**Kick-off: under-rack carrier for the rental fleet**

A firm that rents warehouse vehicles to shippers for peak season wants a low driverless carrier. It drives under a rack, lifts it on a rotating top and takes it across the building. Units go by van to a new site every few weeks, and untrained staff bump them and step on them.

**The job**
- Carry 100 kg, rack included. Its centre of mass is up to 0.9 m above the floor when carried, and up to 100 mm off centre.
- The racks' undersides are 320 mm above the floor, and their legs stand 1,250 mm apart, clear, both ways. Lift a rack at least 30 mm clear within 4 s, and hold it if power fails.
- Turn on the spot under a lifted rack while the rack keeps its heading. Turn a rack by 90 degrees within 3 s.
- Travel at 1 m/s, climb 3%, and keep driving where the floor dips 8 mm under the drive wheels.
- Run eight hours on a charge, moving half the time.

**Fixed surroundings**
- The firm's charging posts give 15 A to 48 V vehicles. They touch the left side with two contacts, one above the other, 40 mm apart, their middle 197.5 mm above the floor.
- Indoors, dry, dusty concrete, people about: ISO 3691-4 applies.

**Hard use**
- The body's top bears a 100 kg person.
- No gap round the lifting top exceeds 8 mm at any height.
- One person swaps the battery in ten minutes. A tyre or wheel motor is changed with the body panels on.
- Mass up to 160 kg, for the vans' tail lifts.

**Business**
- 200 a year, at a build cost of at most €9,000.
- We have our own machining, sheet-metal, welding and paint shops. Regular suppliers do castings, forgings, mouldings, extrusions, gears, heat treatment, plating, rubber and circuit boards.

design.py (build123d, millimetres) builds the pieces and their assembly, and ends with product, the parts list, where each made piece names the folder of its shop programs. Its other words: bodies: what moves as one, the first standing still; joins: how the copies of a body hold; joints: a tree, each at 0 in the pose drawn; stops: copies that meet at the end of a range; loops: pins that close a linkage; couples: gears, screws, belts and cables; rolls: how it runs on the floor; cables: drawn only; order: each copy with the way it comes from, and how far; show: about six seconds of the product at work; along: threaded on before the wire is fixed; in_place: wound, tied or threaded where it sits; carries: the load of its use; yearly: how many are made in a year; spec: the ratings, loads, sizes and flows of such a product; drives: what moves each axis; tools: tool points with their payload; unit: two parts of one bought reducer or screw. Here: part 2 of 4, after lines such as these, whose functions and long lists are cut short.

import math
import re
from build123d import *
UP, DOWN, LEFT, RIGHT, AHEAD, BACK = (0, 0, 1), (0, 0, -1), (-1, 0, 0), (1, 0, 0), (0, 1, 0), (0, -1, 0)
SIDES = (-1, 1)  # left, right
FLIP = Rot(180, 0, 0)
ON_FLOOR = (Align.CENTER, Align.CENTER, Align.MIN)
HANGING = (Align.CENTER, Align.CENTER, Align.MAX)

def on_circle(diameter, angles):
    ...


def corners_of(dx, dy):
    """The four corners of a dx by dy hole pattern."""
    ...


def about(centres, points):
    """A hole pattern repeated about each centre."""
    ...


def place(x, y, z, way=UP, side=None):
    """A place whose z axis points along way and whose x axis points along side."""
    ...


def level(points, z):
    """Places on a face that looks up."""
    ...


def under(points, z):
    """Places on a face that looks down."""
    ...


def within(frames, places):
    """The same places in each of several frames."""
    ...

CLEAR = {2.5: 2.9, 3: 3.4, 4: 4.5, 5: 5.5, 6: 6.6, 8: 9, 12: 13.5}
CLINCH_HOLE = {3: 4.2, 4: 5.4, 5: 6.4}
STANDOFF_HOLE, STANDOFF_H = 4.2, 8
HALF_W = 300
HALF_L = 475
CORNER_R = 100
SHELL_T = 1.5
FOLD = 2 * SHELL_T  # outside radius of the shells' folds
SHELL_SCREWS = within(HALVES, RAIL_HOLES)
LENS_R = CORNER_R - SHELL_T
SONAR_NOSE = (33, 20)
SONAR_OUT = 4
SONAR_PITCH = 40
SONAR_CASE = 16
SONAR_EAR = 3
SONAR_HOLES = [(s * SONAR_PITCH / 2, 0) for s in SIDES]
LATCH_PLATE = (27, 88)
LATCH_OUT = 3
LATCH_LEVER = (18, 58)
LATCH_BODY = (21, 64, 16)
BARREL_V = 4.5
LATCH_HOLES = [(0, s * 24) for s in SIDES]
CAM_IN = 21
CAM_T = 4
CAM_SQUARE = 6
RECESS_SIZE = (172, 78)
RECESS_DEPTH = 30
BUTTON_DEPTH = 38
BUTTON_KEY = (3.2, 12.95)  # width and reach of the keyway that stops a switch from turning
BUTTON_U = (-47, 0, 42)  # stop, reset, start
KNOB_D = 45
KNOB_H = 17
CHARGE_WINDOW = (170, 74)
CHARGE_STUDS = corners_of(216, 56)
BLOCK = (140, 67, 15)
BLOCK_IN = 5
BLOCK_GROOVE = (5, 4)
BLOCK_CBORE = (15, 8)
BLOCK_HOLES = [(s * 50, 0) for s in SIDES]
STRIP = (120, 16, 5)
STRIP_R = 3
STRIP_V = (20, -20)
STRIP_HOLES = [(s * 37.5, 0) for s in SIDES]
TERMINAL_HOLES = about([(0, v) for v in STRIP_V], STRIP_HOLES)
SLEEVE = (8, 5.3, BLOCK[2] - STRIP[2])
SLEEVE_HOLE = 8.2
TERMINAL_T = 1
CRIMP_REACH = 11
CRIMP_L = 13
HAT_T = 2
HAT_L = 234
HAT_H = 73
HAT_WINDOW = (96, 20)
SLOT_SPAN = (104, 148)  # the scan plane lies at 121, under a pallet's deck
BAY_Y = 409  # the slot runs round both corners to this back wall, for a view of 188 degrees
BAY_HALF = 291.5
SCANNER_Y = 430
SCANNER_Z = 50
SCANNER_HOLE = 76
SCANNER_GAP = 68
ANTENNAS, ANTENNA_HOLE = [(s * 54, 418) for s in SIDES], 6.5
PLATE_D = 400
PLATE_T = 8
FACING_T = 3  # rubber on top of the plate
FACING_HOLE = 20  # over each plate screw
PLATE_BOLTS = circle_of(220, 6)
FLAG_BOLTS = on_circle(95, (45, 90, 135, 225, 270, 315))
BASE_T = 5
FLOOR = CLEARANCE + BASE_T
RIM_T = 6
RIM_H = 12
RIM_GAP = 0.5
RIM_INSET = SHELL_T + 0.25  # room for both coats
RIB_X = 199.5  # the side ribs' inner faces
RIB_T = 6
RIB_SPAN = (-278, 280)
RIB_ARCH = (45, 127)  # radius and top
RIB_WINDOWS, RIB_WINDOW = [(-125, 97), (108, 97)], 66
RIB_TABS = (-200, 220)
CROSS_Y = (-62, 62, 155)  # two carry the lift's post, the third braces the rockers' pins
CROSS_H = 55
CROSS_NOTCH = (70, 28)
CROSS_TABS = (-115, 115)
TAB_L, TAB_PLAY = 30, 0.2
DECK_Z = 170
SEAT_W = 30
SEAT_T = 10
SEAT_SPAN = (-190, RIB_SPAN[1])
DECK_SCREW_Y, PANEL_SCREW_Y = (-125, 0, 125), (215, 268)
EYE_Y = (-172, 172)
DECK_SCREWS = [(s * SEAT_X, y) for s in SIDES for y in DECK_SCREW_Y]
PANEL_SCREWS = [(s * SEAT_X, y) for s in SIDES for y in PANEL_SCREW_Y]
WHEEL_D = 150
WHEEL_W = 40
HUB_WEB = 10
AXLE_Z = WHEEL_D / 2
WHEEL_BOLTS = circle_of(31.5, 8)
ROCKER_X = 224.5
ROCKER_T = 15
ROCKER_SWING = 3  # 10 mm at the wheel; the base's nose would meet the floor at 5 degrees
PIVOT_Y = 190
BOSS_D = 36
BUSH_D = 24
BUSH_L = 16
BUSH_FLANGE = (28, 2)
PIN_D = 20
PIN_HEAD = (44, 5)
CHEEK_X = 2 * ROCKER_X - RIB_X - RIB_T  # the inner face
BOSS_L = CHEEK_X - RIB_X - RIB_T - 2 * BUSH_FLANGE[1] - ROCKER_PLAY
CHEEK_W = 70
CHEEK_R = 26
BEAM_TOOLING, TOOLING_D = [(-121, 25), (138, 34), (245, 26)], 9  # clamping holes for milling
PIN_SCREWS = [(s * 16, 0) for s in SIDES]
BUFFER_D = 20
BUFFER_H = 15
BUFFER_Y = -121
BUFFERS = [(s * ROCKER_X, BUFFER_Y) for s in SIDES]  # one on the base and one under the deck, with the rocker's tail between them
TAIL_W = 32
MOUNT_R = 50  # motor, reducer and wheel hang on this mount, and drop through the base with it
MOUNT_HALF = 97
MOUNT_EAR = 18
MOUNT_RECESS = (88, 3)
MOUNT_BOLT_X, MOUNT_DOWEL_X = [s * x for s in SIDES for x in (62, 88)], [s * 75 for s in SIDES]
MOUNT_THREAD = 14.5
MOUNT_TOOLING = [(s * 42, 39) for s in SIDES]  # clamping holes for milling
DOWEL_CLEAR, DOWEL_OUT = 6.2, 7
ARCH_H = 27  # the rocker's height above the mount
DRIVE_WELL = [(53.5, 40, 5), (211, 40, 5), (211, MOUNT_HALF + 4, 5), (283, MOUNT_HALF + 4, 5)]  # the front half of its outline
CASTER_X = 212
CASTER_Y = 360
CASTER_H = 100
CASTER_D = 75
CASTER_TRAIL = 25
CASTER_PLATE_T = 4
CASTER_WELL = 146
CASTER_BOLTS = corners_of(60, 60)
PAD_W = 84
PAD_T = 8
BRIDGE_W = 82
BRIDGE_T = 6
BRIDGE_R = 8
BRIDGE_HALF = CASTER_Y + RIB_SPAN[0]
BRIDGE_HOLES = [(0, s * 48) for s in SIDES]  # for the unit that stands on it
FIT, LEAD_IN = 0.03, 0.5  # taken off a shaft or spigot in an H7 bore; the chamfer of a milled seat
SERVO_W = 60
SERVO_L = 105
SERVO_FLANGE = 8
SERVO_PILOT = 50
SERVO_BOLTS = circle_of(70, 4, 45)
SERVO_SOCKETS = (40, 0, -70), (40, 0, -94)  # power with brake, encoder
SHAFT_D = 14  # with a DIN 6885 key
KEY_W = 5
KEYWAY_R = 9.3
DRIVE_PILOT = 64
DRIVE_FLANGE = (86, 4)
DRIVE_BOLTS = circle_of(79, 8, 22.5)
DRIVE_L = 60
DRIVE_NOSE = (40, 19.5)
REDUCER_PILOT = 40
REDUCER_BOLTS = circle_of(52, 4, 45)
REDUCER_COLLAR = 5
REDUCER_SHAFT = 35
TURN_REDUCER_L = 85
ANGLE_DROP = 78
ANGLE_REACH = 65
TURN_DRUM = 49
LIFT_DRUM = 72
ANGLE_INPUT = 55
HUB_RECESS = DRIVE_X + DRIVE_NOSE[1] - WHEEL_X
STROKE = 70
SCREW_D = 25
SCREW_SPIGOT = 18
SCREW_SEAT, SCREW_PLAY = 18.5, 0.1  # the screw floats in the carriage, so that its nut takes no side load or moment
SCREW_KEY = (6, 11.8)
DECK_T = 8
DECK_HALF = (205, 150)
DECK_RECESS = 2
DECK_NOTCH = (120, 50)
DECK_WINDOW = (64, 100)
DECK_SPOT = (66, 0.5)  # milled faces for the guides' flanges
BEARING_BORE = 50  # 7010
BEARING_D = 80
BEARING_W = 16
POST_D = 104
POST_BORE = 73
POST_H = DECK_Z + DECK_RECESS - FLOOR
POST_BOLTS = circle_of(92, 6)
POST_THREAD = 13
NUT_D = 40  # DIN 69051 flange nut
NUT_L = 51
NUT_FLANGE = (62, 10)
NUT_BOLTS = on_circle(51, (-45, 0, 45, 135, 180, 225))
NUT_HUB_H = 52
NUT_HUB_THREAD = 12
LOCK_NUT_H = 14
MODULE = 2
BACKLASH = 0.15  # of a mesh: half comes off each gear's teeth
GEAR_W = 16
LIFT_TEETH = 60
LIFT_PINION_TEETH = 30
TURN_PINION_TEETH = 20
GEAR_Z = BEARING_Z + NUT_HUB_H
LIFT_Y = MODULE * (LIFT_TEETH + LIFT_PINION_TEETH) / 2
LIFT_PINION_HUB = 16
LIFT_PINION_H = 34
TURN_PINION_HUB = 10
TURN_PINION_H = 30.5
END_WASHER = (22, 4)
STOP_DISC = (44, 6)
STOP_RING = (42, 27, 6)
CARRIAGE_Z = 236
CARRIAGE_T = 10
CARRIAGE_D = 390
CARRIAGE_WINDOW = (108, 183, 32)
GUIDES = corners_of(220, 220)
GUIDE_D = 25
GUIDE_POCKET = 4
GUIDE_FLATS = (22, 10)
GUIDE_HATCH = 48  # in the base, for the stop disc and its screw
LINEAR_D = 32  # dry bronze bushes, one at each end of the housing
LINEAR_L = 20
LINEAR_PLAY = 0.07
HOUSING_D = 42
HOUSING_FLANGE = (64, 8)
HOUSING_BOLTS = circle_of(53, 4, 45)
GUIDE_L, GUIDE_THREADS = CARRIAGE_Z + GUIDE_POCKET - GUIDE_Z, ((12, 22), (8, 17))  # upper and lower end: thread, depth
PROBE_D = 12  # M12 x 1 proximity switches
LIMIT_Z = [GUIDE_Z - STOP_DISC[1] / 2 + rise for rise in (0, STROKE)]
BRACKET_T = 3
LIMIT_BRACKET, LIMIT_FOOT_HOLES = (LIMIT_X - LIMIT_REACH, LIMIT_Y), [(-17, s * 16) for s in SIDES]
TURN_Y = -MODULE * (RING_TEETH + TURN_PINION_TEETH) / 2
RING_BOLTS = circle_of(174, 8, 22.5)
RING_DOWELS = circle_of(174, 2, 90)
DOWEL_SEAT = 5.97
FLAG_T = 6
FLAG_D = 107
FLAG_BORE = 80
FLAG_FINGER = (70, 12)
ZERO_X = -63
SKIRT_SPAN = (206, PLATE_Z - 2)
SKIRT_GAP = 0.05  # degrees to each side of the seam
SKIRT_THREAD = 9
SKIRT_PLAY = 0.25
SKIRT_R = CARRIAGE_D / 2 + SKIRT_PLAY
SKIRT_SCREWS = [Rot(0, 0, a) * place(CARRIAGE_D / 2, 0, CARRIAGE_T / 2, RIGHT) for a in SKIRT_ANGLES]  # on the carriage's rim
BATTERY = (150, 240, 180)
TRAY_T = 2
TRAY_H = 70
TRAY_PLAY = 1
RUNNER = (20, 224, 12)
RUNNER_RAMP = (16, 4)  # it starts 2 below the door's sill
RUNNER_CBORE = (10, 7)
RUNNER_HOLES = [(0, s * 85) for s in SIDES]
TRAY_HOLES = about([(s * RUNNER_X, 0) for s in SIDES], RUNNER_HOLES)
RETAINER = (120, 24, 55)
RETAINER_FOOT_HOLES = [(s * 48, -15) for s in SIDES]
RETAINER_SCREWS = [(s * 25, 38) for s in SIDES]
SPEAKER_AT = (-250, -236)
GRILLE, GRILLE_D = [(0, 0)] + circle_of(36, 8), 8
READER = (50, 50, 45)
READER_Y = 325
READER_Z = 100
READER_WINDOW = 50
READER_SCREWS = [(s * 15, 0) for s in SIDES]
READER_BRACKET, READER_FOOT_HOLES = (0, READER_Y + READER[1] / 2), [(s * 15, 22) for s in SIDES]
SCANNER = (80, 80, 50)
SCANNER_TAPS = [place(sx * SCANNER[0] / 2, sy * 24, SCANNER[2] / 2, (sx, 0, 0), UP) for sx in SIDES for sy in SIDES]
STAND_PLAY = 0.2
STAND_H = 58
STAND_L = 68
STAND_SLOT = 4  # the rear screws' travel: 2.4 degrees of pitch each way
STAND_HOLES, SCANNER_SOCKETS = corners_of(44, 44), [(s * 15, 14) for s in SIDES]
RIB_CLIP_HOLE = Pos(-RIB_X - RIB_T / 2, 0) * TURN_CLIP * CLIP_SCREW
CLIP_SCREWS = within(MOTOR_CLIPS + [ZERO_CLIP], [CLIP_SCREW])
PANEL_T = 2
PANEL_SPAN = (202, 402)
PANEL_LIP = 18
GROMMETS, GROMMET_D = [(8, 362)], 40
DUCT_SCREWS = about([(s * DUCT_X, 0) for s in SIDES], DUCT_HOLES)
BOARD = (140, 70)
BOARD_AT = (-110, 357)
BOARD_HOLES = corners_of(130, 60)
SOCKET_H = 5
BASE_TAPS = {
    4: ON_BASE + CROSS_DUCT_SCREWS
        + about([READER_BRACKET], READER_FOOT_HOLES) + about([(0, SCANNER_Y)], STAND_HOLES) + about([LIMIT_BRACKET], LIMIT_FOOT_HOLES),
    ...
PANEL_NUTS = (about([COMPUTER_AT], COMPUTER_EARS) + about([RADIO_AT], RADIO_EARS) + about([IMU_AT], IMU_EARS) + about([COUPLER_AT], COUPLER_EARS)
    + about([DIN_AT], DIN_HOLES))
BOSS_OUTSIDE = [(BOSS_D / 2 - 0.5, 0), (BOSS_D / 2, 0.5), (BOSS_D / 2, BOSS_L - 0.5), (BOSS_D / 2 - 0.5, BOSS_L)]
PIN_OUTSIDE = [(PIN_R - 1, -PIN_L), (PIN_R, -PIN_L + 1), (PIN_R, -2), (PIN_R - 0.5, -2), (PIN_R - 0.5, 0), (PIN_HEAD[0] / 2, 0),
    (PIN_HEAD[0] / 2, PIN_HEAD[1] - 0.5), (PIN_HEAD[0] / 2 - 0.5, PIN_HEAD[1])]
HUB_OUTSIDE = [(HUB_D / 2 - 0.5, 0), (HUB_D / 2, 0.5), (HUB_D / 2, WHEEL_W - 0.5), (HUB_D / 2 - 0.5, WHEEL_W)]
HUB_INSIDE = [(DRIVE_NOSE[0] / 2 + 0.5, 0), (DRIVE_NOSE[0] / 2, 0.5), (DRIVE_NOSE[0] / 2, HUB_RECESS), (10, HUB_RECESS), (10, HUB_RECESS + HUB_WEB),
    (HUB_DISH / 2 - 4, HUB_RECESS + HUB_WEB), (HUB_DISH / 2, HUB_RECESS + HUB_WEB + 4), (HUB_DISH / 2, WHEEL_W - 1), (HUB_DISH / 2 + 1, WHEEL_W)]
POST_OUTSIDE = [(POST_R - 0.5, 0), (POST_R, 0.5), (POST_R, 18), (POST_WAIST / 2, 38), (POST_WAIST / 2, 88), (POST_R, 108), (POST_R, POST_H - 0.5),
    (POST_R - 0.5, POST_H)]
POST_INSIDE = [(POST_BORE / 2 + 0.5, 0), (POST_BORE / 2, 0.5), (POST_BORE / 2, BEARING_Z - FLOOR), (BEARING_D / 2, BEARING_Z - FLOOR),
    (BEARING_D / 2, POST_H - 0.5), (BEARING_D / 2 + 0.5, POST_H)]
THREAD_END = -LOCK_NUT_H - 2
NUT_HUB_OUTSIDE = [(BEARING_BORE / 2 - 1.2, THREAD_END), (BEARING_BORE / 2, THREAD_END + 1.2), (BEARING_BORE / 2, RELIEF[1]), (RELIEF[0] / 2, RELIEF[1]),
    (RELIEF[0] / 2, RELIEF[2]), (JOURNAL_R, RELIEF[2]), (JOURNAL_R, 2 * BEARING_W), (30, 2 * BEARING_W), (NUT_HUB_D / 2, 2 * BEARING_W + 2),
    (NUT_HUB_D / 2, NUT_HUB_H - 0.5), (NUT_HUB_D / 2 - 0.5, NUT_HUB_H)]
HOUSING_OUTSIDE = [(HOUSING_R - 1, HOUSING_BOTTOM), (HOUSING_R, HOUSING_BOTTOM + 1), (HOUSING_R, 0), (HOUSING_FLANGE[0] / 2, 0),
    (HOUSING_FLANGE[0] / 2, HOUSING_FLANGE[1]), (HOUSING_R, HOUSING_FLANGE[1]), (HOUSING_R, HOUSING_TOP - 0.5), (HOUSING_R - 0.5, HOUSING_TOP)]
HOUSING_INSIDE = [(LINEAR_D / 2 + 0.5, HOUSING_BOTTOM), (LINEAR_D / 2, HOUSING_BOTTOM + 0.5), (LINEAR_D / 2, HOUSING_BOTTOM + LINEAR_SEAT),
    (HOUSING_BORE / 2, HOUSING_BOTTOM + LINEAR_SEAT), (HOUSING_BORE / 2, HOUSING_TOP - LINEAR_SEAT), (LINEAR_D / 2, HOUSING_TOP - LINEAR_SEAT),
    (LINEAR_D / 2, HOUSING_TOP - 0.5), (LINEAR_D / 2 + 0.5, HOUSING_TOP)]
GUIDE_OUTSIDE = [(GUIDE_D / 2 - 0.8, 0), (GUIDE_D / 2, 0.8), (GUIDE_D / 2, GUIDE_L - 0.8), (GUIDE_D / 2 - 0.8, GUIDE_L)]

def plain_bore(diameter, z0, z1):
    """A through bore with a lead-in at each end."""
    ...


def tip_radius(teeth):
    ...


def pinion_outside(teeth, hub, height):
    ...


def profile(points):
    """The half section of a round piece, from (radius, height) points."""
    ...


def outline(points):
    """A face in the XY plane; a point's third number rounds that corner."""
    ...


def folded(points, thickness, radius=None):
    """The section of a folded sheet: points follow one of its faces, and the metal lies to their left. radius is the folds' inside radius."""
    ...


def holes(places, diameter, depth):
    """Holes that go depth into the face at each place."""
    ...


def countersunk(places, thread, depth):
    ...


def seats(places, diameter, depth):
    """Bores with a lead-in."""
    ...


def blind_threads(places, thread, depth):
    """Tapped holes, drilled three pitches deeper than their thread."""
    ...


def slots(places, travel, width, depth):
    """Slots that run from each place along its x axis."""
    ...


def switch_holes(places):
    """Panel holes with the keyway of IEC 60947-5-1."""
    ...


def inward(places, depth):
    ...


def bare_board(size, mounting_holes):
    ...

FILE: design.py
def make_recess_wall(size=RECESS_SIZE):
    """A strip rolled to the recess's outline, with its seam at the bottom."""
    with BuildPart() as strip:
        with BuildSketch():
            SlotOverall(size[0] + 2 * SHELL_T, size[1] + 2 * SHELL_T)
            SlotOverall(*size, mode=Mode.SUBTRACT)
            Rectangle(0.2, size[1], align=(Align.CENTER, Align.MAX), mode=Mode.SUBTRACT)
        extrude(amount=RECESS_DEPTH - SHELL_T)
    return strip.part


def make_recess_back(size=RECESS_SIZE, button_u=BUTTON_U):
    with BuildPart() as back:
        with BuildSketch():
            SlotOverall(size[0] + 2 * SHELL_T, size[1] + 2 * SHELL_T)
        extrude(amount=SHELL_T)
        switch_holes(level([(u, 0) for u in button_u], SHELL_T))
    return back.part


def make_charge_bracket():
    """A hat section behind the charging window, with lips that close the reveal above and below; z = 0 is the shell's outside."""
    brim, crown, back = -SHELL_T - HAT_T, CHARGE_WINDOW[0] / 2 + HAT_T, -BLOCK_IN - BLOCK[2] - HAT_T
    with BuildPart() as hat:
        section = folded([(-HAT_L / 2, brim), (-crown, brim), (-crown, back), (crown, back), (crown, brim), (HAT_L / 2, brim)], HAT_T)
        extrude(Plane.XZ * section, HAT_H / 2, both=True)
        lip = HAT_H / 2 + 2 * HAT_T
        extrude(Plane.YZ * folded([(-lip, -SHELL_T - 0.5), (-lip, back), (lip, back), (lip, -SHELL_T - 0.5)], HAT_T), crown - 3 * HAT_T, both=True)
        with BuildSketch(Plane.XY.offset(back)):
            with Locations(*[(0, v) for v in STRIP_V]):
                SlotOverall(*HAT_WINDOW)
        extrude(amount=HAT_T, mode=Mode.SUBTRACT)
        holes(level(CHARGE_STUDS, -SHELL_T), CLEAR[4], HAT_T)
        holes(level(BLOCK_HOLES, back + HAT_T), CLINCH_HOLE[5], HAT_T)
    return hat.part


def make_charge_block():
    """The insulator, with a pocket for each strip and a creepage groove between them; z = 0 is its face."""
    with BuildPart() as block:
        Box(*BLOCK, align=HANGING)
        with BuildSketch():
            with Locations(*[(0, v) for v in STRIP_V]):
                RectangleRounded(STRIP[0] + 0.4, STRIP[1] + 0.4, STRIP_R)
        extrude(amount=-STRIP[2], mode=Mode.SUBTRACT)
        Box(BLOCK[0], *BLOCK_GROOVE, align=HANGING, mode=Mode.SUBTRACT)
        holes(level(BLOCK_HOLES, 0), *BLOCK_CBORE)
        holes(level(BLOCK_HOLES, 0), CLEAR[5], BLOCK[2])
        holes(level(TERMINAL_HOLES, 0), SLEEVE_HOLE, BLOCK[2])
    return block.part


def make_charge_strip():
    with BuildPart() as strip:
        with BuildSketch():
            RectangleRounded(*STRIP[:2], STRIP_R)
        extrude(amount=STRIP[2])
        countersunk(level(STRIP_HOLES, STRIP[2]), 5, STRIP[2])
    return strip.part


def bay_plan():
    """In plan, the room inside the shell from the bay's back wall forward."""
    with BuildSketch() as plan:
        RectangleRounded(2 * (HALF_W - SHELL_T), 2 * (HALF_L - SHELL_T), LENS_R)
        with Locations((0, BAY_Y - SHELL_T)):
            Rectangle(2 * BAY_HALF, CORNER_R, align=(Align.CENTER, Align.MIN), mode=Mode.INTERSECT)
    return plan.sketch


def make_scanner_hood():
    """Roof and back of the bay behind the scanner slot; z = 0 is the sill's top."""
    back, top = BAY_Y - SHELL_T, SLOT_SPAN[1] - SLOT_SPAN[0] + SHELL_T
    with BuildPart() as hood:
        extrude(Plane.YZ * folded([(HALF_L, top), (back, top), (back, 0)], SHELL_T), BAY_HALF, both=True)
        extrude(bay_plan(), top, mode=Mode.INTERSECT)
        with Locations((0, back)):
            Box(SCANNER_GAP, 4 * FOLD, top, align=ON_FLOOR, mode=Mode.SUBTRACT)
    return hood.part


def make_scanner_sill():
    with BuildPart() as sill:
        extrude(bay_plan(), -SHELL_T)
        holes([Pos(0, SCANNER_Y)], SCANNER_HOLE, SHELL_T)
        holes(level(ANTENNAS, 0), ANTENNA_HOLE, SHELL_T)
    return sill.part


def make_load_plate():
    with BuildPart() as plate:
        Cylinder(PLATE_D / 2, PLATE_T, align=ON_FLOOR)
        countersunk(level(PLATE_BOLTS, PLATE_T), 8, PLATE_T)
        countersunk(level(FLAG_BOLTS, PLATE_T), 5, PLATE_T)
    return plate.part


def make_plate_facing():
    """Rubber that grips the rack, with holes for the plate's screws; it covers the flag's."""
    with BuildPart() as facing:
        Cylinder(PLATE_D / 2, FACING_T, align=ON_FLOOR)
        holes(level(PLATE_BOLTS, FACING_T), FACING_HOLE, FACING_T)
    return facing.part


# ---- Bought fittings of the shells; z = 0 is the panel's outside
def make_range_sensor():
    with BuildPart() as sensor:
        with BuildSketch(Plane.XY.offset(-SHELL_T)):
            SlotOverall(*SONAR_NOSE)
        extrude(amount=SHELL_T + SONAR_OUT)
        fillet(sensor.edges().group_by(Axis.Z)[-1], 0.8)
        for length, depth in ((SONAR_PITCH + 8, SONAR_EAR), (SONAR_PITCH - 10, SONAR_CASE)):  # flange and case
            with BuildSketch(Plane.XY.offset(-SHELL_T)):
                RectangleRounded(length, SONAR_NOSE[1] + 3, 4)
            extrude(amount=-depth)
        with Locations((0, 0, -SHELL_T - SONAR_CASE)):
            Cylinder(4, SOCKET_H, align=HANGING)
        holes(level(SONAR_HOLES, -SHELL_T), CLEAR[2.5], SONAR_EAR)
    return sensor.part


def make_latch_body():
    with BuildPart() as latch:
        Box(*LATCH_PLATE, LATCH_OUT, align=ON_FLOOR)
        Box(*LATCH_BODY, align=HANGING)
        with BuildSketch(Plane.XY.offset(LATCH_OUT)):  # the joints round the flush lever and its push button
            SlotOverall(LATCH_LEVER[1], LATCH_LEVER[0], rotation=90)
            SlotOverall(LATCH_LEVER[1] - 1, LATCH_LEVER[0] - 1, rotation=90, mode=Mode.SUBTRACT)
            with Locations((0, 12.5)):
                Rectangle(LATCH_LEVER[0] - 0.5, 0.5)
        extrude(amount=-1.5, mode=Mode.SUBTRACT)
        holes([Pos(0, BARREL_V, LATCH_OUT)], 9.1, LATCH_OUT + LATCH_BODY[2])
        with BuildSketch(Plane.XY.offset(-10.1)):  # quarter-turn pocket for the barrel's dog
            with Locations((0, BARREL_V)):
                Circle(8)
            with Locations((-1.5, BARREL_V + 1.5)):
                Rectangle(12, 12, align=(Align.MIN, Align.MAX), mode=Mode.INTERSECT)
        extrude(amount=4.2, mode=Mode.SUBTRACT)
        holes(under(LATCH_HOLES, -LATCH_BODY[2]), 3, 7)
    return latch.part


def make_latch_barrel():
    with BuildPart() as barrel:
        with Locations((0, 0, LATCH_OUT)):
            Cylinder(4.5, LATCH_OUT + CAM_IN, align=HANGING)
            Box(1, 6, 8, align=HANGING, mode=Mode.SUBTRACT)
        with Locations((3.7, 0, -8)):
            Box(7.4, 3, 4)
        with Locations((0, 0, -CAM_IN)):
            Box(CAM_SQUARE, CAM_SQUARE, CAM_T - 0.3, align=HANGING)
        holes(under([(0, 0)], 0.3 - CAM_IN - CAM_T), 4, 9)
    return barrel.part


def switch_key():
    """The lug that enters the panel hole's keyway."""
    Box(BUTTON_KEY[0] - 0.3, BUTTON_KEY[1] - 0.3, SHELL_T, align=(Align.CENTER, Align.MIN, Align.MAX))


def make_stop_body():
    with BuildPart() as body:
        revolve(profile([(0, -BUTTON_DEPTH), (10.5, -BUTTON_DEPTH), (10.5, -14), (11, -14), (11, 0), (22, 0), (22, 1.5), (14, 1.5), (14, 8), (0, 8)]), Axis.Z)
        switch_key()
    return body.part


def make_stop_head():
    with BuildPart() as head:
        revolve(profile([(0, 8), (9, 8), (9, 17), (20, 19), (20, 27), (0, 27)]), Axis.Z)
        fillet(head.edges().group_by(Axis.Z)[-1], 2)
    return head.part


def make_push_button():
    with BuildPart() as button:
        revolve(profile([(0, -BUTTON_DEPTH), (10.5, -BUTTON_DEPTH), (10.5, -14), (11, -14), (11, 0), (14, 0), (14, 9), (11, 9), (11, 15), (0, 15)]), Axis.Z)
        fillet(button.edges().group_by(Axis.Z)[-1], 1)
        switch_key()
    return button.part


def make_release_switch():
    """A key switch in the push buttons' case, drawn without its key."""
    with BuildPart() as switch:
        add(make_push_button())
        with Locations((0, 0, 15)):
            Box(2, 9, 10, align=HANGING, mode=Mode.SUBTRACT)
    return switch.part


def make_isolator():
    with BuildPart() as switch:
        revolve(profile([(0, -30), (22, -30), (22, -SHELL_T), (11, -SHELL_T), (11, 6), (3, 6), (3, 14), (0, 14)]), Axis.Z)
        switch_key()
        with Locations((0, 14, -17)):  # terminal shroud
            Box(36, 20, 20)
        with Locations((3, 0, 10)):  # the spindle's flat
            Box(1.6, 6, 8, mode=Mode.SUBTRACT)
    return switch.part


def make_isolator_knob():
    with BuildPart() as knob:
        revolve(profile([(0, 14), (2.98, 14), (2.98, 7), (17, 7), (17, 0.5), (KNOB_D / 2, 0.5), (KNOB_D / 2, KNOB_H), (0, KNOB_H)]), Axis.Z)
        fillet(knob.edges().group_by(Axis.Z)[-1], 1.5)
        with Locations((3, 0, 10.5)):
            Box(1.6, 6, 7)
    return knob.part


def make_terminal_lug():
    """A ring terminal whose barrel is bent up; z = 0 is the ring's underside."""
    with BuildPart() as lug:
        with BuildSketch():
            Circle(5.5)
            with Locations((CRIMP_REACH / 2, 0)):
                SlotCenterToCenter(CRIMP_REACH, 7)
            Circle(SLEEVE[1] / 2, mode=Mode.SUBTRACT)
        extrude(amount=TERMINAL_T)
        with Locations((CRIMP_REACH, 0)):
            Cylinder(3.5, CRIMP_L, align=ON_FLOOR)
    return lug.part


def make_antenna():
    with BuildPart() as antenna:
        revolve(profile([(0, -10), (3, -10), (3, 0), (7, 0), (7, 8), (5, 30), (0, 30)]), Axis.Z)
        fillet(antenna.edges().group_by(Axis.Z)[-1], 3)
    return antenna.part


# ======== Frame
def upright(points):
    """An outline in the YZ plane."""
    return Plane.YZ * outline(points)


def tabs(centres, z):
    """The points that a rib's lower edge gains from its locating tabs, which end just short of the base's underside."""
    return [point for c in centres for point in ((c - TAB_L / 2, z), (c - TAB_L / 2, z - BASE_T + 1), (c + TAB_L / 2, z - BASE_T + 1), (c + TAB_L / 2, z))]


def make_base_plate():
    inset = SHELL_T + 0.5
    with BuildPart() as base:
        with BuildSketch():
            RectangleRounded(2 * (HALF_W - inset), 2 * (HALF_L - inset), CORNER_R - inset)
            for s in SIDES:
                add(outline([(s * x, y, r) for x, y, r in DRIVE_WELL] + [(s * x, -y, r) for x, y, r in DRIVE_WELL[::-1]]), mode=Mode.SUBTRACT)
            with Locations(*corners_of(2 * CASTER_X, 2 * CASTER_Y)):
                Circle(CASTER_WELL / 2, mode=Mode.SUBTRACT)
            with Locations(*[(s * (RIB_X + RIB_T / 2), y) for s in SIDES for y in RIB_TABS], *[(s * (CHEEK_X + RIB_T / 2), PIVOT_Y) for s in SIDES]):
                Rectangle(RIB_T + TAB_PLAY, TAB_L + TAB_PLAY, mode=Mode.SUBTRACT)
            with Locations(*[(x, y) for y in CROSS_Y for x in CROSS_TABS]):
                Rectangle(TAB_L + TAB_PLAY, BASE_T + TAB_PLAY, mode=Mode.SUBTRACT)
            with Locations((0, READER_Y)):
                RectangleRounded(READER_WINDOW, READER_WINDOW - 6, 6, mode=Mode.SUBTRACT)
        extrude(amount=BASE_T)
        holes(level(POST_BOLTS, BASE_T), CLEAR[6], BASE_T)
        holes(level(GUIDES, BASE_T), GUIDE_HATCH, BASE_T)
        holes(level(about([SPEAKER_AT], GRILLE), BASE_T), GRILLE_D, BASE_T)
        for thread, points in BASE_TAPS.items():
            holes(level(points, BASE_T), thread, BASE_T)
    return base.part


def make_side_rib():
    """x = 0 is its middle plane; y and z are the product's."""
    top = DECK_Z - SEAT_T
    with BuildPart() as rib:
        with BuildSketch(Plane.YZ):
            add(outline([(RIB_SPAN[0], FLOOR), *tabs(RIB_TABS, FLOOR), (RIB_SPAN[1], FLOOR), (RIB_SPAN[1], top), (SEAT_SPAN[0], top),
                (RIB_SPAN[0], CASTER_H - BRIDGE_R)]))
            SlotOverall(2 * RIB_ARCH[1], 2 * RIB_ARCH[0], rotation=90, mode=Mode.SUBTRACT)  # arch over the drive's reducer
            with Locations(*RIB_WINDOWS):
                RectangleRounded(RIB_WINDOW, RIB_WINDOW + 16, 15, mode=Mode.SUBTRACT)
            with Locations((PIVOT_Y, AXLE_Z)):
                Circle(PIN_D / 2, mode=Mode.SUBTRACT)
        extrude(amount=RIB_T / 2, both=True)
        holes([RIB_CLIP_HOLE], 4, RIB_T)
    return rib.part


def make_cross_rib():
    notch, dip = CROSS_NOTCH[0] / 2, CROSS_H - CROSS_NOTCH[1]
    with BuildPart() as rib:
        with BuildSketch(Plane.XZ):
            add(outline([(-RIB_X, 0), *tabs(CROSS_TABS, 0), (RIB_X, 0), (RIB_X, CROSS_H), (notch + dip, CROSS_H, 10), (notch, CROSS_NOTCH[1], 10),
                (-notch, CROSS_NOTCH[1], 10), (-notch - dip, CROSS_H, 10), (-RIB_X, CROSS_H)]))
        extrude(amount=BASE_T / 2, both=True)
    return rib.part


def make_cheek():
    """The outer seat of a rocker's pin, which is its origin."""
    foot = FLOOR - AXLE_Z
    with BuildPart() as cheek:
        with BuildSketch():
            add(outline([(-CHEEK_W / 2, foot), *tabs([0], foot), (CHEEK_W / 2, foot), (CHEEK_R, CHEEK_R, 20), (-CHEEK_R, CHEEK_R, 20)]))
            Circle(PIN_D / 2, mode=Mode.SUBTRACT)
        extrude(amount=RIB_T)
        holes(level(PIN_SCREWS, RIB_T), 5, RIB_T)
    return cheek.part


def make_deck_seat():
    """Drawn about its middle plane. Its top is milled in the welded frame, to the post's height."""
    with BuildPart() as seat:
        with Locations((0, sum(SEAT_SPAN) / 2)):
            Box(SEAT_W, SEAT_SPAN[1] - SEAT_SPAN[0], SEAT_T)
        holes(level([(0, y) for y in DECK_SCREW_Y + EYE_Y], SEAT_T / 2), 8, SEAT_T)
        holes(level([(0, y) for y in PANEL_SCREW_Y], SEAT_T / 2), 5, SEAT_T)
    return seat.part


def make_caster_bridge():
    """z = 0 is the caster's face."""
    with BuildPart() as bridge:
        section = folded([(BRIDGE_HALF, FLOOR - CASTER_H), (BRIDGE_HALF, BRIDGE_T), (-BRIDGE_HALF, BRIDGE_T), (-BRIDGE_HALF, FLOOR - CASTER_H)], BRIDGE_T,
            BRIDGE_R)
        extrude(Plane.YZ * section, BRIDGE_W / 2, both=True)
        holes(level(CASTER_BOLTS, BRIDGE_T), 6, BRIDGE_T)
        holes(level(BRIDGE_HOLES, BRIDGE_T), 4, BRIDGE_T)
    return bridge.part


def rim_holes():
    return inward([spot for spot in SHELL_SCREWS if spot.position.X > 0], RIM_INSET)


def make_rim():
    """Flat bar round the right half of the base; it bridges the wheel well and takes the shells' screws."""
    x, y = HALF_W - RIM_INSET, HALF_L - RIM_INSET
    with BuildPart() as rim:
        extrude(Pos(0, 0, FLOOR) * folded([(RIM_GAP, -y), (x, -y), (x, y), (RIM_GAP, y)], RIM_T, CORNER_R - RIM_INSET - RIM_T), RIM_H)
        holes(rim_holes(), 3, RIM_T)
    return rim.part


# ======== Rockers and wheels
def joint_face(xs, z=0):
    """Places on the face where a drive mount meets its rocker; they look down."""
    return [place(x, MOUNT_R, z, BACK) for x in xs]


def make_rocker_beam(stock=0):
    """It arches over the drive's mount. The origin is the wheel's axis, x points forward, z = 0 is its middle plane; stock is left on the mount's seat."""
    nose, pad, seat, arch = CASTER_Y + PAD_W / 2 - 5, CASTER_H + PAD_T - AXLE_Z, MOUNT_R - stock, MOUNT_HALF + 8

    def tail(y, z, swing):
        """The point of the tail that stands at y, z when the rocker has swung so far."""
        point = Vector(y - PIVOT_Y, z - AXLE_Z).rotate(Axis.Z, -swing)
        return PIVOT_Y + point.X, point.Y

    rear, front = BUFFER_Y - TAIL_W / 2, BUFFER_Y + TAIL_W / 2
    low, high = [[tail(y, z, swing) for y in (rear, front)] for z, swing in ((FLOOR + BUFFER_H, ROCKER_SWING), (DECK_Z - BUFFER_H, -ROCKER_SWING))]
    land = [(-arch, MOUNT_R + 2, 2), (-MOUNT_HALF, MOUNT_R + 2), (-MOUNT_HALF, seat), (MOUNT_HALF, seat), (MOUNT_HALF, MOUNT_R + 2), (arch, MOUNT_R + 2, 2)]
    with BuildPart() as beam:
        with BuildSketch():
            add(outline([(*low[0], 3), (-arch, low[1][1], 3), *land, (arch, 30, 10), (PIVOT_Y - 26, -29, 25), (PIVOT_Y + 26, -29, 25), (292, pad, 10), (nose, pad),
                (nose, pad + 14, 5), (290, pad + 30, 40), (PIVOT_Y + 10, 44, 60), (arch, MOUNT_R + ARCH_H, 40), (-MOUNT_HALF + 3, MOUNT_R + ARCH_H, 8), high[1], (*high[0], 3)]))
            with Locations((PIVOT_Y, 0)):
                Circle(BOSS_D / 2 + 0.1, mode=Mode.SUBTRACT)
        extrude(amount=ROCKER_T / 2, both=True)
        holes(level(BEAM_TOOLING, ROCKER_T / 2), TOOLING_D, ROCKER_T)
        if not stock:
            blind_threads(joint_face(MOUNT_BOLT_X), 8, MOUNT_THREAD)
            holes(joint_face(MOUNT_DOWEL_X), DOWEL_CLEAR, ARCH_H)
    return beam.part


def make_drive_mount(stock=0):
    """Carries the reducer, whose axis is the origin; y points up, z outward from its middle plane. stock is left on the top face."""
    ear = MOUNT_R - MOUNT_EAR
    half = [(MOUNT_R, 0), (MOUNT_R, ear, 4), (MOUNT_HALF, ear), (MOUNT_HALF, MOUNT_R + stock)]
    with BuildPart() as mount:
        with BuildSketch():
            add(outline(half + [(-x, *rest) for x, *rest in half[::-1]]))
            Circle(MOUNT_R)
        extrude(amount=ROCKER_T / 2, both=True)
        holes(under([(0, 0)], -ROCKER_T / 2), *MOUNT_RECESS)
        seats(under([(0, 0)], MOUNT_RECESS[1] - ROCKER_T / 2), DRIVE_PILOT, ROCKER_T)
        holes(level(DRIVE_BOLTS, ROCKER_T / 2), 4, ROCKER_T)
        holes(level(MOUNT_TOOLING, ROCKER_T / 2), CLEAR[6], ROCKER_T)
        if not stock:
            holes(within(joint_face(MOUNT_BOLT_X), [FLIP]), CLEAR[8], MOUNT_EAR)
            holes(within(joint_face(MOUNT_DOWEL_X), [FLIP]), DOWEL_SEAT, MOUNT_EAR)
    return mount.part


def turned(outside, inside=None):
    """The half section between an outside and a bore, or the axis."""
    return profile(outside + (inside[::-1] if inside else [(0, outside[-1][1]), (0, outside[0][1])]))


def make_rocker_boss():
    with BuildPart() as boss:
        revolve(turned(BOSS_OUTSIDE, plain_bore(BUSH_D, 0, BOSS_L)), Axis.Z)
    return boss.part


def make_caster_pad():
    with BuildPart() as pad:
        with BuildSketch():
            RectangleRounded(PAD_W, PAD_W, 10)
        extrude(amount=PAD_T)
        holes(level(CASTER_BOLTS, PAD_T), 6, PAD_T)
    return pad.part


def make_rocker_pin():
    with BuildPart() as pin:
        revolve(turned(PIN_OUTSIDE), Axis.Z)
        holes(level(PIN_SCREWS, PIN_HEAD[1]), CLEAR[5], PIN_HEAD[1])
    return pin.part


def make_wheel_hub():
    with BuildPart() as hub:
        revolve(turned(HUB_OUTSIDE, HUB_INSIDE), Axis.Z)
        holes(level(WHEEL_BOLTS, HUB_RECESS + HUB_WEB), CLEAR[5], HUB_WEB)
    return hub.part


def make_tyre():
    with BuildPart() as tyre:
        revolve(turned([(WHEEL_D / 2, 0), (WHEEL_D / 2, WHEEL_W)], HUB_OUTSIDE), Axis.Z)
        fillet([e for e in tyre.edges().filter_by(GeomType.CIRCLE) if e.radius > WHEEL_D / 2 - 0.1], 3)
    return tyre.part


# ======== Lift and turntable
def gear_outline(teeth):
    pitch, pressure = MODULE * teeth / 2, math.radians(20)
    base, root, tip = pitch * math.cos(pressure), pitch - 1.25 * MODULE, tip_radius(teeth)
    start = max(base, root + 0.25 * MODULE)

    def half_angle(r):
        at = math.acos(min(base / r, 1))
        return (math.pi * MODULE / 2 - BACKLASH / 2) / (2 * pitch) + math.tan(pressure) - pressure - math.tan(at) + at

    def point(r, angle):
        return (r * math.cos(angle), r * math.sin(angle))

    edges, step, foot = [], 2 * math.pi / teeth, half_angle(start) + 0.12 * MODULE / root
    for middle in (k * step for k in range(teeth)):
        for s in SIDES:
            edges.append(Edge.make_line(point(root, middle + s * foot), point(start, middle + s * half_angle(start))))
            edges.append(Edge.make_three_point_arc(*[point(r, middle + s * half_angle(r)) for r in (start, (start + tip) / 2, tip)]))
        edges.append(Edge.make_three_point_arc(*[point(tip, middle + s * half_angle(tip)) for s in (-1, 0, 1)]))
        edges.append(Edge.make_three_point_arc(*[point(root, middle + a) for a in (foot, step / 2, step - foot)]))
    face = Face(Wire(edges))
    return face if face.normal_at().Z > 0 else -face


def keyway(width, reach, z0, z1, mode=Mode.SUBTRACT):
    """A keyway, or a key, on +x."""
    with Locations((0, 0, z0)):
        Box(reach, width, z1 - z0, align=(Align.MIN, Align.CENTER, Align.MIN), mode=mode)


def pinion(teeth, hub, height):
    with BuildPart() as gear:
        extrude(Pos(0, 0, hub) * gear_outline(teeth), height - hub)
        revolve(turned(pinion_outside(teeth, hub, height)[:3]), Axis.Z)
        revolve(turned(plain_bore(SHAFT_D, 0, height)), Axis.Z, mode=Mode.SUBTRACT)
        keyway(KEY_W, KEYWAY_R, 0, height)
    return gear.part


def make_lift_pinion():
    return pinion(LIFT_PINION_TEETH, LIFT_PINION_HUB, LIFT_PINION_H)


def make_turn_pinion():
    return pinion(TURN_PINION_TEETH, TURN_PINION_HUB, TURN_PINION_H)


def make_lift_gear():
    with BuildPart() as gear:
        extrude(gear_outline(LIFT_TEETH), GEAR_W)
        revolve(turned(plain_bore(NUT_D, 0, GEAR_W)), Axis.Z, mode=Mode.SUBTRACT)
        holes(level(NUT_BOLTS, GEAR_W), CLEAR[6], GEAR_W)
    return gear.part


def make_lift_post():
    with BuildPart() as post:
        revolve(turned(POST_OUTSIDE, POST_INSIDE), Axis.Z)
        blind_threads(level(POST_BOLTS, POST_H) + under(POST_BOLTS, 0), 6, POST_THREAD)
    return post.part


def make_nut_hub():
    """z = 0 is the underside of the bearings; below it, M50 x 1.5 for the lock nut."""
    with BuildPart() as hub:
        revolve(turned(NUT_HUB_OUTSIDE, plain_bore(NUT_D, THREAD_END, NUT_HUB_H)), Axis.Z)
        blind_threads(level(NUT_BOLTS, NUT_HUB_H), 6, NUT_HUB_THREAD)
    return hub.part

def make_deck():
    """Ties the side ribs to the post, retains its bearings, and carries the guides and the lift's reducer."""
    with BuildPart() as deck:
        with BuildSketch():
            RectangleRounded(2 * DECK_HALF[0], 2 * DECK_HALF[1], 10)
            with Locations((0, BUFFER_Y)):  # ears for the upper buffers
                RectangleRounded(2 * ROCKER_X + TAIL_W, TAIL_W, 10)
            with Locations((0, -DECK_HALF[1])):  # way for the turn drive
                RectangleRounded(DECK_NOTCH[0], 2 * DECK_NOTCH[1], 15, mode=Mode.SUBTRACT)
            with Locations(*[(s * GUIDES[-1][0], 0) for s in SIDES]):
                RectangleRounded(*DECK_WINDOW, 15, mode=Mode.SUBTRACT)
        extrude(amount=DECK_T)
        seats(under([(0, 0)], 0), POST_D, DECK_RECESS)
        holes(under([(0, 0)], 0), POST_BORE, DECK_T)
        holes(level(GUIDES, DECK_T), *DECK_SPOT)
        seats(level(GUIDES, DECK_T - DECK_SPOT[1]), HOUSING_D, DECK_T)
        seats(under([(0, LIFT_Y)], 0), REDUCER_PILOT, DECK_T)
        holes(under(DECK_SCREWS, 0), CLEAR[8], DECK_T)
        holes(under(POST_BOLTS, 0), CLEAR[6], DECK_T)
        holes(under(about([(0, LIFT_Y)], REDUCER_BOLTS), 0), CLEAR[5], DECK_T)
        holes(under(about(GUIDES, HOUSING_BOLTS), 0), 5, DECK_T)
        holes(under(DUCT_SCREWS, 0) + within([Pos(0, 0, -DECK_Z)], CLIP_SCREWS[:2]), 4, DECK_T)
        holes(under(BUFFERS, 0), 6, DECK_T)
    return deck.part


def make_guide_housing():
    with BuildPart() as housing:
        revolve(turned(HOUSING_OUTSIDE, HOUSING_INSIDE), Axis.Z)
        holes(level(HOUSING_BOLTS, HOUSING_FLANGE[1]), CLEAR[5], HOUSING_FLANGE[1])
    return housing.part


def make_guide_shaft():
    with BuildPart() as shaft:
        revolve(turned(GUIDE_OUTSIDE), Axis.Z)
        for end, thread in zip((Pos(0, 0, GUIDE_L), FLIP), GUIDE_THREADS):
            blind_threads([end], *thread)
        with Locations(*[(0, s * (GUIDE_FLATS[0] + GUIDE_D) / 2) for s in SIDES]):  # spanner flats
            Box(GUIDE_D, GUIDE_D, GUIDE_FLATS[1], align=ON_FLOOR, mode=Mode.SUBTRACT)
    return shaft.part


def disc(diameter, hole, thickness):
    with BuildPart() as ring:
        with BuildSketch():
            Circle(diameter / 2)
            Circle(hole / 2, mode=Mode.SUBTRACT)
        extrude(amount=thickness)
    return ring.part


def make_stop_ring():
    return disc(*STOP_RING)


def make_stop_disc():
    return disc(STOP_DISC[0], CLEAR[8], STOP_DISC[1])


def make_end_washer():
    return disc(END_WASHER[0], CLEAR[5], END_WASHER[1])


def make_carriage():
    inner, outer, half = CARRIAGE_WINDOW
    with BuildSketch() as window:
        Circle(outer)
        Circle(inner, mode=Mode.SUBTRACT)
        add(outline([(0, 0), *on_circle(4 * outer, (-half, half))]), mode=Mode.INTERSECT)
        fillet(window.vertices().filter_by(lambda v: abs(v.Y) > 1), 12)
    with BuildPart() as carriage:
        with BuildSketch():
            Circle(CARRIAGE_D / 2)
            with PolarLocations(0, 3, 0, 270):
                add(window.sketch, mode=Mode.SUBTRACT)
        extrude(amount=CARRIAGE_T)
        seats(under(GUIDES, 0), GUIDE_D + FIT, GUIDE_POCKET)
        holes(under(GUIDES, 0), CLEAR[12], CARRIAGE_T)
        seats(under([(0, 0)], 0), SCREW_SEAT, CARRIAGE_T)
        keyway(*SCREW_KEY, 0, CARRIAGE_T)
        seats(under([(0, TURN_Y)], 0), REDUCER_PILOT, CARRIAGE_T)
        holes(under(about([(0, TURN_Y)], REDUCER_BOLTS), 0), CLEAR[5], CARRIAGE_T)
        holes(under(RING_BOLTS, 0), 8, CARRIAGE_T)
        holes(under(RING_DOWELS, 0), DOWEL_SEAT, CARRIAGE_T)
        holes(under([(ZERO_X, 0)], 0), PROBE_D + 0.5, CARRIAGE_T)
        holes([Pos(0, 0, -CARRIAGE_Z) * CLIP_SCREWS[-1]], 4, CARRIAGE_T)
        blind_threads(SKIRT_SCREWS, 4, SKIRT_THREAD)
    return carriage.part


def make_skirt():
    """Covers the gears and the gap above the lid when the plate is up; z = 0 is the carriage's underside."""
    with BuildPart() as skirt:
        with BuildSketch(Plane.XY.offset(SKIRT_SPAN[0] - CARRIAGE_Z)):
            Circle(SKIRT_R + SHELL_T)
            Circle(SKIRT_R, mode=Mode.SUBTRACT)
            add(outline([(0, 0), *on_circle(2 * CARRIAGE_D, (-SKIRT_GAP, SKIRT_GAP))]), mode=Mode.SUBTRACT)
        extrude(amount=SKIRT_SPAN[1] - SKIRT_SPAN[0])
        holes(inward(SKIRT_SCREWS, -SHELL_T - SKIRT_PLAY), CLEAR[4], 2 * SHELL_T)
    return skirt.part


def make_zero_flag():
    with BuildPart() as flag:
        with BuildSketch():
            Circle(FLAG_D / 2)
            Rectangle(*FLAG_FINGER, align=(Align.MAX, Align.CENTER))
            Circle(FLAG_BORE / 2, mode=Mode.SUBTRACT)
        extrude(amount=FLAG_T)
        holes(level(FLAG_BOLTS, FLAG_T), 5, FLAG_T)
    return flag.part


# ======== Battery bay, brackets and panel
def make_limit_bracket():
    with BuildPart() as bracket:
        extrude(Plane.XZ * folded([(-26, 0), (0, 0), (0, LIMIT_Z[1] - FLOOR + 14)], BRACKET_T), 22, both=True)
        holes([place(0, 0, z - FLOOR, RIGHT) for z in LIMIT_Z], PROBE_D + 0.5, BRACKET_T)
        holes(level(LIMIT_FOOT_HOLES, BRACKET_T), CLEAR[4], BRACKET_T)
    return bracket.part


def make_reader_bracket():
    with BuildPart() as bracket:
        extrude(Plane.YZ * folded([(0, READER_Z - FLOOR + 18), (0, 0), (32, 0)], BRACKET_T), READER[0] / 2, both=True)
        with BuildSketch(Plane(place(0, 0, READER_Z - FLOOR, AHEAD))):  # slots set the reader's focus
            with Locations(*READER_SCREWS):
                SlotOverall(16, CLEAR[4], rotation=90)
        extrude(amount=BRACKET_T, mode=Mode.SUBTRACT)
        holes(level(READER_FOOT_HOLES, BRACKET_T), CLEAR[4], BRACKET_T)
    return bracket.part


def make_scanner_stand():
    """A cradle: the scanner pivots on its front screws, and is levelled in the rear ones' slots."""
    half, taps = SCANNER[0] / 2 + STAND_PLAY + BRACKET_T, within([Pos(0, 0, SCANNER_Z - FLOOR)], inward(SCANNER_TAPS, -STAND_PLAY - BRACKET_T))
    with BuildPart() as stand:
        extrude(Plane.XZ * folded([(-half, STAND_H), (-half, 0), (half, 0), (half, STAND_H)], BRACKET_T), STAND_L / 2, both=True)
        holes(taps[1::2], CLEAR[4], BRACKET_T)
        slots(within(taps[::2], [Pos(-STAND_SLOT / 2, 0)]), STAND_SLOT, CLEAR[4], BRACKET_T)
        holes(level(STAND_HOLES, BRACKET_T), CLEAR[4], BRACKET_T)
    return stand.part


def make_battery_tray():
    """A channel with a stop at its front; the origin lies under the battery's middle."""
    half, front = BATTERY[0] / 2 + TRAY_PLAY + TRAY_T, BATTERY[1] / 2 + TRAY_T
    with BuildPart() as tray:
        extrude(Pos(0, front - 3 * TRAY_T) * (Plane.XZ * folded([(-half, TRAY_H), (-half, 0), (half, 0), (half, TRAY_H)], TRAY_T)), BATTERY[1] - 2 * TRAY_T)
        extrude(Plane.YZ * folded([(front - 4 * TRAY_T, 0), (front, 0), (front, TRAY_H / 2)], TRAY_T), half - 3 * TRAY_T, both=True)
        holes(level(TRAY_HOLES, TRAY_T), CLEAR[5], TRAY_T)
    return tray.part


def make_runner():
    with BuildPart() as runner:
        Box(*RUNNER, align=ON_FLOOR)
        end, top = -RUNNER[1] / 2, RUNNER[2]
        extrude(upright([(end, top - RUNNER_RAMP[1]), (end + RUNNER_RAMP[0], top), (end, top)]), RUNNER[0], both=True, mode=Mode.SUBTRACT)
        holes(level(RUNNER_HOLES, RUNNER[2]), *RUNNER_CBORE)
        holes(level(RUNNER_HOLES, RUNNER[2]), CLEAR[5], RUNNER[2])
    return runner.part


def make_retainer():
    with BuildPart() as retainer:
        extrude(Plane.YZ * folded([(-RETAINER[1], 0), (0, 0), (0, RETAINER[2])], BRACKET_T), RETAINER[0] / 2, both=True)
        holes(level(RETAINER_FOOT_HOLES, BRACKET_T), CLEAR[5], BRACKET_T)
        holes([place(x, 0, z, AHEAD) for x, z in RETAINER_SCREWS], CLEAR[6], BRACKET_T)
    return retainer.part


def make_panel():
    with BuildPart() as panel:
        extrude(Plane.YZ * folded([(PANEL_SPAN[1], PANEL_T - PANEL_LIP), (PANEL_SPAN[1], PANEL_T), (PANEL_SPAN[0], PANEL_T)], PANEL_T), DECK_HALF[0], both=True)
        holes(level(GROMMETS, PANEL_T), GROMMET_D, PANEL_T)
        holes(level(PANEL_SCREWS, PANEL_T), CLEAR[5], PANEL_T)
        holes(level(about([BOARD_AT], BOARD_HOLES), PANEL_T), STANDOFF_HOLE, PANEL_T)
        holes(level(PANEL_NUTS, PANEL_T), CLINCH_HOLE[4], PANEL_T)
    return panel.part


def make_control_board():
    return bare_board(BOARD, BOARD_HOLES)


def make_servo():
    """z = 0 is the flange's face. Brake and encoder lie in the rear of the case."""
    with BuildPart() as servo:
        with BuildSketch():
            RectangleRounded(SERVO_W, SERVO_W, 4)
        extrude(amount=-SERVO_L)
        with BuildSketch(Plane.XY.offset(-SERVO_FLANGE)):  # room for the flange's screws
            with Locations(*corners_of(SERVO_W, SERVO_W)):
                RectangleRounded(21, 21, 5)
        extrude(amount=-SERVO_L, mode=Mode.SUBTRACT)
        Cylinder((SERVO_PILOT - FIT) / 2, 3, align=ON_FLOOR)
        with Locations(*[place(*socket, RIGHT) for socket in SERVO_SOCKETS]):
            Cylinder(7, 11, align=HANGING)
        revolve(turned([(16.1, -60.1), (16.1, -11.9), (SHAFT_D / 2 + 0.03, -11.9), (SHAFT_D / 2 + 0.03, 3)]), Axis.Z, mode=Mode.SUBTRACT)
        holes(level(SERVO_BOLTS, 0), CLEAR[5], SERVO_FLANGE)
    return servo.part


def make_servo_rotor():
    with BuildPart() as rotor:
        revolve(turned([(16, -60), (16, -12), (SHAFT_D / 2 - 0.01, -12), (SHAFT_D / 2 - 0.01, 29.5), (SHAFT_D / 2 - 0.5, 30)]), Axis.Z)
        keyway(KEY_W - 0.02, KEYWAY_R - 0.3, 8, 28, Mode.ADD)
    return rotor.part


def sun_shaft(reach, play=0.0):
    """A reducer's input, from the motor's flange inward: clamping hub, bearing collar and sun shaft."""
    return [(12 + play, 4 - play), (12 + play, 22 - play), (14 + play, 22 - play), (14 + play, 34 + play), (5 + play, 34 + play), (5 + play, reach + play)]


def make_reducer_input(reach=48):
    with BuildPart() as shaft:
        revolve(turned(sun_shaft(reach)), Axis.Z)
        holes([Pos(0, 0, 4) * FLIP], SHAFT_D, 27)
        keyway(KEY_W, KEYWAY_R, 4, 31)
    return shaft.part


def motor_seat(frame, reach=48):
    """Cuts a reducer's side of the servo flange, and the room for its input."""
    holes([frame * FLIP], SERVO_PILOT, 4)
    holes(within([frame], under(SERVO_BOLTS, 0)), 5, 11)
    revolve(frame * turned(sun_shaft(reach, 0.05)), Axis(frame.position, Plane(frame).z_dir), mode=Mode.SUBTRACT)


def planet_carrier(play=0.0):
    return [(27 + play, -24 - play), (27 + play, 5 + play), ((DRIVE_NOSE[0] - FIT) / 2 + play, 5 + play), ((DRIVE_NOSE[0] - FIT) / 2 + play, DRIVE_NOSE[1])]


def make_wheel_reducer():
    """z = 0 is the face of the flange that bears on the drive mount."""
    with BuildPart() as housing:
        revolve(turned([(35, -38), (35, -DRIVE_FLANGE[1]), (DRIVE_FLANGE[0] / 2, -DRIVE_FLANGE[1]), (DRIVE_FLANGE[0] / 2, 0), ((DRIVE_PILOT - FIT) / 2, 0),
            ((DRIVE_PILOT - FIT) / 2, 11), (DRIVE_PILOT / 2 - 1, 12)]), Axis.Z)
        with BuildSketch(Plane.XY.offset(-DRIVE_L)):
            RectangleRounded(SERVO_W, SERVO_W, 4)
        extrude(amount=DRIVE_L - 38)
        revolve(turned(planet_carrier(0.05)), Axis.Z, mode=Mode.SUBTRACT)
        motor_seat(Pos(0, 0, -DRIVE_L))
        holes(level(DRIVE_BOLTS, 0), CLEAR[4], DRIVE_FLANGE[1])
    return housing.part


def make_wheel_output():
    with BuildPart() as output:
        revolve(turned(planet_carrier()), Axis.Z)
        holes([Pos(0, 0, -24) * FLIP], 10.4, 13)
        holes(level(WHEEL_BOLTS, DRIVE_NOSE[1]), 5, 9)
    return output.part


def output_drum(length, play=0.0):
    return [(18 + play, -length - play), (18 + play, -4 + play), (8.5 + play, -4 + play), (8.5 + play, REDUCER_COLLAR)]


def make_shaft_output(length):
    """The planet carrier with its keyed shaft; z = 0 is the reducer's face."""
    with BuildPart() as output:
        revolve(turned(output_drum(length) + [(SHAFT_D / 2 - 0.01, REDUCER_COLLAR), (SHAFT_D / 2 - 0.01, REDUCER_SHAFT - 0.5),
            (SHAFT_D / 2 - 0.5, REDUCER_SHAFT)]), Axis.Z)
        keyway(KEY_W - 0.02, KEYWAY_R - 0.3, REDUCER_COLLAR + 3, REDUCER_SHAFT - 2, Mode.ADD)
        holes([Pos(0, 0, -length) * FLIP], 10.4, 13)
        holes([Pos(0, 0, REDUCER_SHAFT)], 5, 12)
    return output.part


def reducer_head(length, drum):
    """The round planetary stage that both shaft reducers have."""
    revolve(turned([(SERVO_W / 2 - 0.5, -length), (SERVO_W / 2 - 0.5, 0), ((REDUCER_PILOT - FIT) / 2, 0), ((REDUCER_PILOT - FIT) / 2, 2.5),
        (REDUCER_PILOT / 2 - 0.5, 3)]), Axis.Z)
    revolve(turned(output_drum(drum, 0.05)), Axis.Z, mode=Mode.SUBTRACT)
    holes(level(REDUCER_BOLTS, 0), 5, 10)


def make_turn_reducer():
    with BuildPart() as housing:
        with BuildSketch(Plane.XY.offset(-TURN_REDUCER_L)):
            RectangleRounded(SERVO_W, SERVO_W, 4)
        extrude(amount=30)
        reducer_head(TURN_REDUCER_L - 30, TURN_DRUM)
        motor_seat(Pos(0, 0, -TURN_REDUCER_L))
    return housing.part


def make_lift_reducer():
    face = place(0, ANGLE_REACH, -ANGLE_DROP, BACK, UP)
    with BuildPart() as housing:
        with BuildSketch(Plane(face)):
            RectangleRounded(SERVO_W, SERVO_W, 4)
        extrude(amount=ANGLE_REACH + SERVO_W / 2)
        reducer_head(ANGLE_DROP - SERVO_W / 2, LIFT_DRUM)
        motor_seat(face, ANGLE_INPUT)
    return housing.part


def make_caster_plate():
    with BuildPart() as plate:
        with BuildSketch():
            RectangleRounded(78, 78, 6)
        extrude(amount=-CASTER_PLATE_T)
        Cylinder(26, 12, align=HANGING)
        revolve(turned([(8.03, -12), (8.03, -8.03), (16.03, -8.03), (16.03, -2.97)]), Axis.Z, mode=Mode.SUBTRACT)
        holes(level(CASTER_BOLTS, 0), CLEAR[6], CASTER_PLATE_T)
    return plate.part


def make_caster_fork():
    axle = (-CASTER_TRAIL, CASTER_D / 2 - CASTER_H)
    with BuildPart() as fork:
        with BuildSketch(Plane.YZ):
            Polygon((-20, -18), (axle[0] - 10, axle[1]), (axle[0] + 8, axle[1] - 6), (18, -18))
            with Locations(axle):
                Circle(10)
        extrude(amount=18, both=True)
        Box(29, 4 * CASTER_D, 4 * CASTER_H, mode=Mode.SUBTRACT)
        revolve(turned([(28, -19), (28, -12.05), (8, -12.05), (8, -8), (16, -8), (16, -3)]), Axis.Z)
        with Locations(place(0, *axle, RIGHT)):
            Cylinder(5, 41)
    return fork.part


def make_caster_wheel():
    with BuildPart() as wheel:
        Cylinder(CASTER_D / 2, 28)
        fillet(wheel.edges().filter_by(GeomType.CIRCLE), 4)
        Cylinder(9, 28.8)
        Cylinder(5.03, 30, mode=Mode.SUBTRACT)
    return wheel.part


def make_flanged_bush():
    """z = 0 is the back of the flange."""
    with BuildPart() as bush:
        revolve(turned([(BUSH_D / 2 - 0.5, BUSH_FLANGE[1] - BUSH_L), (BUSH_D / 2 + 0.02, BUSH_FLANGE[1] - BUSH_L + 0.5), (BUSH_D / 2 + 0.02, 0),
            (BUSH_FLANGE[0] / 2, 0), (BUSH_FLANGE[0] / 2, BUSH_FLANGE[1])], plain_bore(PIN_D + 0.02, BUSH_FLANGE[1] - BUSH_L, BUSH_FLANGE[1])), Axis.Z)
    return bush.part


def make_buffer():
    with BuildPart() as buffer:
        revolve(turned([(3, -BASE_T), (3, 0), (BUFFER_D / 2, 0), (BUFFER_D / 2, BUFFER_H)]), Axis.Z)
    return buffer.part


def make_bearing_inner():
    with BuildPart() as ring:
        revolve(turned([(31, 0), (31, 5), (33, 7), (33, 9), (31, 11), (31, BEARING_W)], plain_bore(BEARING_BORE, 0, BEARING_W)), Axis.Z)
    return ring.part


def make_bearing_outer():
    with BuildPart() as ring:
        inside = [(35.5, 0), (35.5, 1), (31.03, 1), (31.03, 4.98), (33.03, 6.98), (33.03, 9.02), (31.03, 11.02), (31.03, BEARING_W - 1), (35.5, BEARING_W - 1),
            (35.5, BEARING_W)]
        revolve(turned([(BEARING_D / 2 - 1, 0), (BEARING_D / 2, 1), (BEARING_D / 2, BEARING_W - 1), (BEARING_D / 2 - 1, BEARING_W)], inside), Axis.Z)
    return ring.part


def make_lock_nut():
    with BuildPart() as nut:
        revolve(turned([(35, -LOCK_NUT_H), (35, -3), (30.5, 0)], [(BEARING_BORE / 2, -LOCK_NUT_H), (BEARING_BORE / 2, 0)]), Axis.Z)
        with PolarLocations(35, 4):
            Box(5, 6, LOCK_NUT_H, align=HANGING, mode=Mode.SUBTRACT)
    return nut.part


def make_ball_nut():
    """z = 0 is the flange's underside."""
    with BuildPart() as nut:
        revolve(turned([(NUT_D / 2 - 0.5, NUT_FLANGE[1] - NUT_L), ((NUT_D - FIT) / 2, NUT_FLANGE[1] - NUT_L + 0.5), ((NUT_D - FIT) / 2, 0),
            (NUT_FLANGE[0] / 2, 0), (NUT_FLANGE[0] / 2, NUT_FLANGE[1])]), Axis.Z)
        Box(NUT_FLANGE[0] + 2, 48, 2 * NUT_L, mode=Mode.INTERSECT)
        holes([Pos(0, 0, NUT_FLANGE[1])], SCREW_D + 0.06, NUT_L)
        holes(level(NUT_BOLTS, NUT_FLANGE[1]), CLEAR[6], NUT_FLANGE[1])
    return nut.part


def make_ball_screw():
    """Supplied with its end machined and keyed; z = 0 is the shoulder under the carriage."""
    length, spigot, top = CARRIAGE_Z - (GEAR_Z + GEAR_W + NUT_FLANGE[1] - NUT_L) + STROKE + 5, SCREW_SPIGOT / 2, CARRIAGE_T + SCREW_PLAY
    with BuildPart() as screw:
        revolve(turned([(SCREW_D / 2 - 1, -length), (SCREW_D / 2, 1 - length), (SCREW_D / 2, 0), (spigot, 0), (spigot, top - 0.5),
            (spigot - 0.5, top)]), Axis.Z)
        keyway(SCREW_KEY[0] - 0.02, SCREW_KEY[1] - 0.3, 0, top - 0.5, Mode.ADD)
        holes([Pos(0, 0, top)], 8, 16)
    return screw.part


def make_linear_bushing():
    r = LINEAR_D / 2 + 0.02
    with BuildPart() as bushing:
        revolve(turned([(r - 0.5, 0), (r, 0.5), (r, LINEAR_L - 0.5), (r - 0.5, LINEAR_L)], plain_bore(GUIDE_D + LINEAR_PLAY, 0, LINEAR_L)), Axis.Z)
    return bushing.part


def make_eye_bolt():
    """DIN 580 M8; z = 0 is the collar's face, and the eye lies along y."""
    with BuildPart() as bolt:
        revolve(turned([(3.2, -13), (4, -12.2), (4, 0), (10, 0), (10, 4), (7, 6)]), Axis.Z)
        with Locations(place(0, 0, 18.5, RIGHT)):
            Torus(14, 4)
    return bolt.part
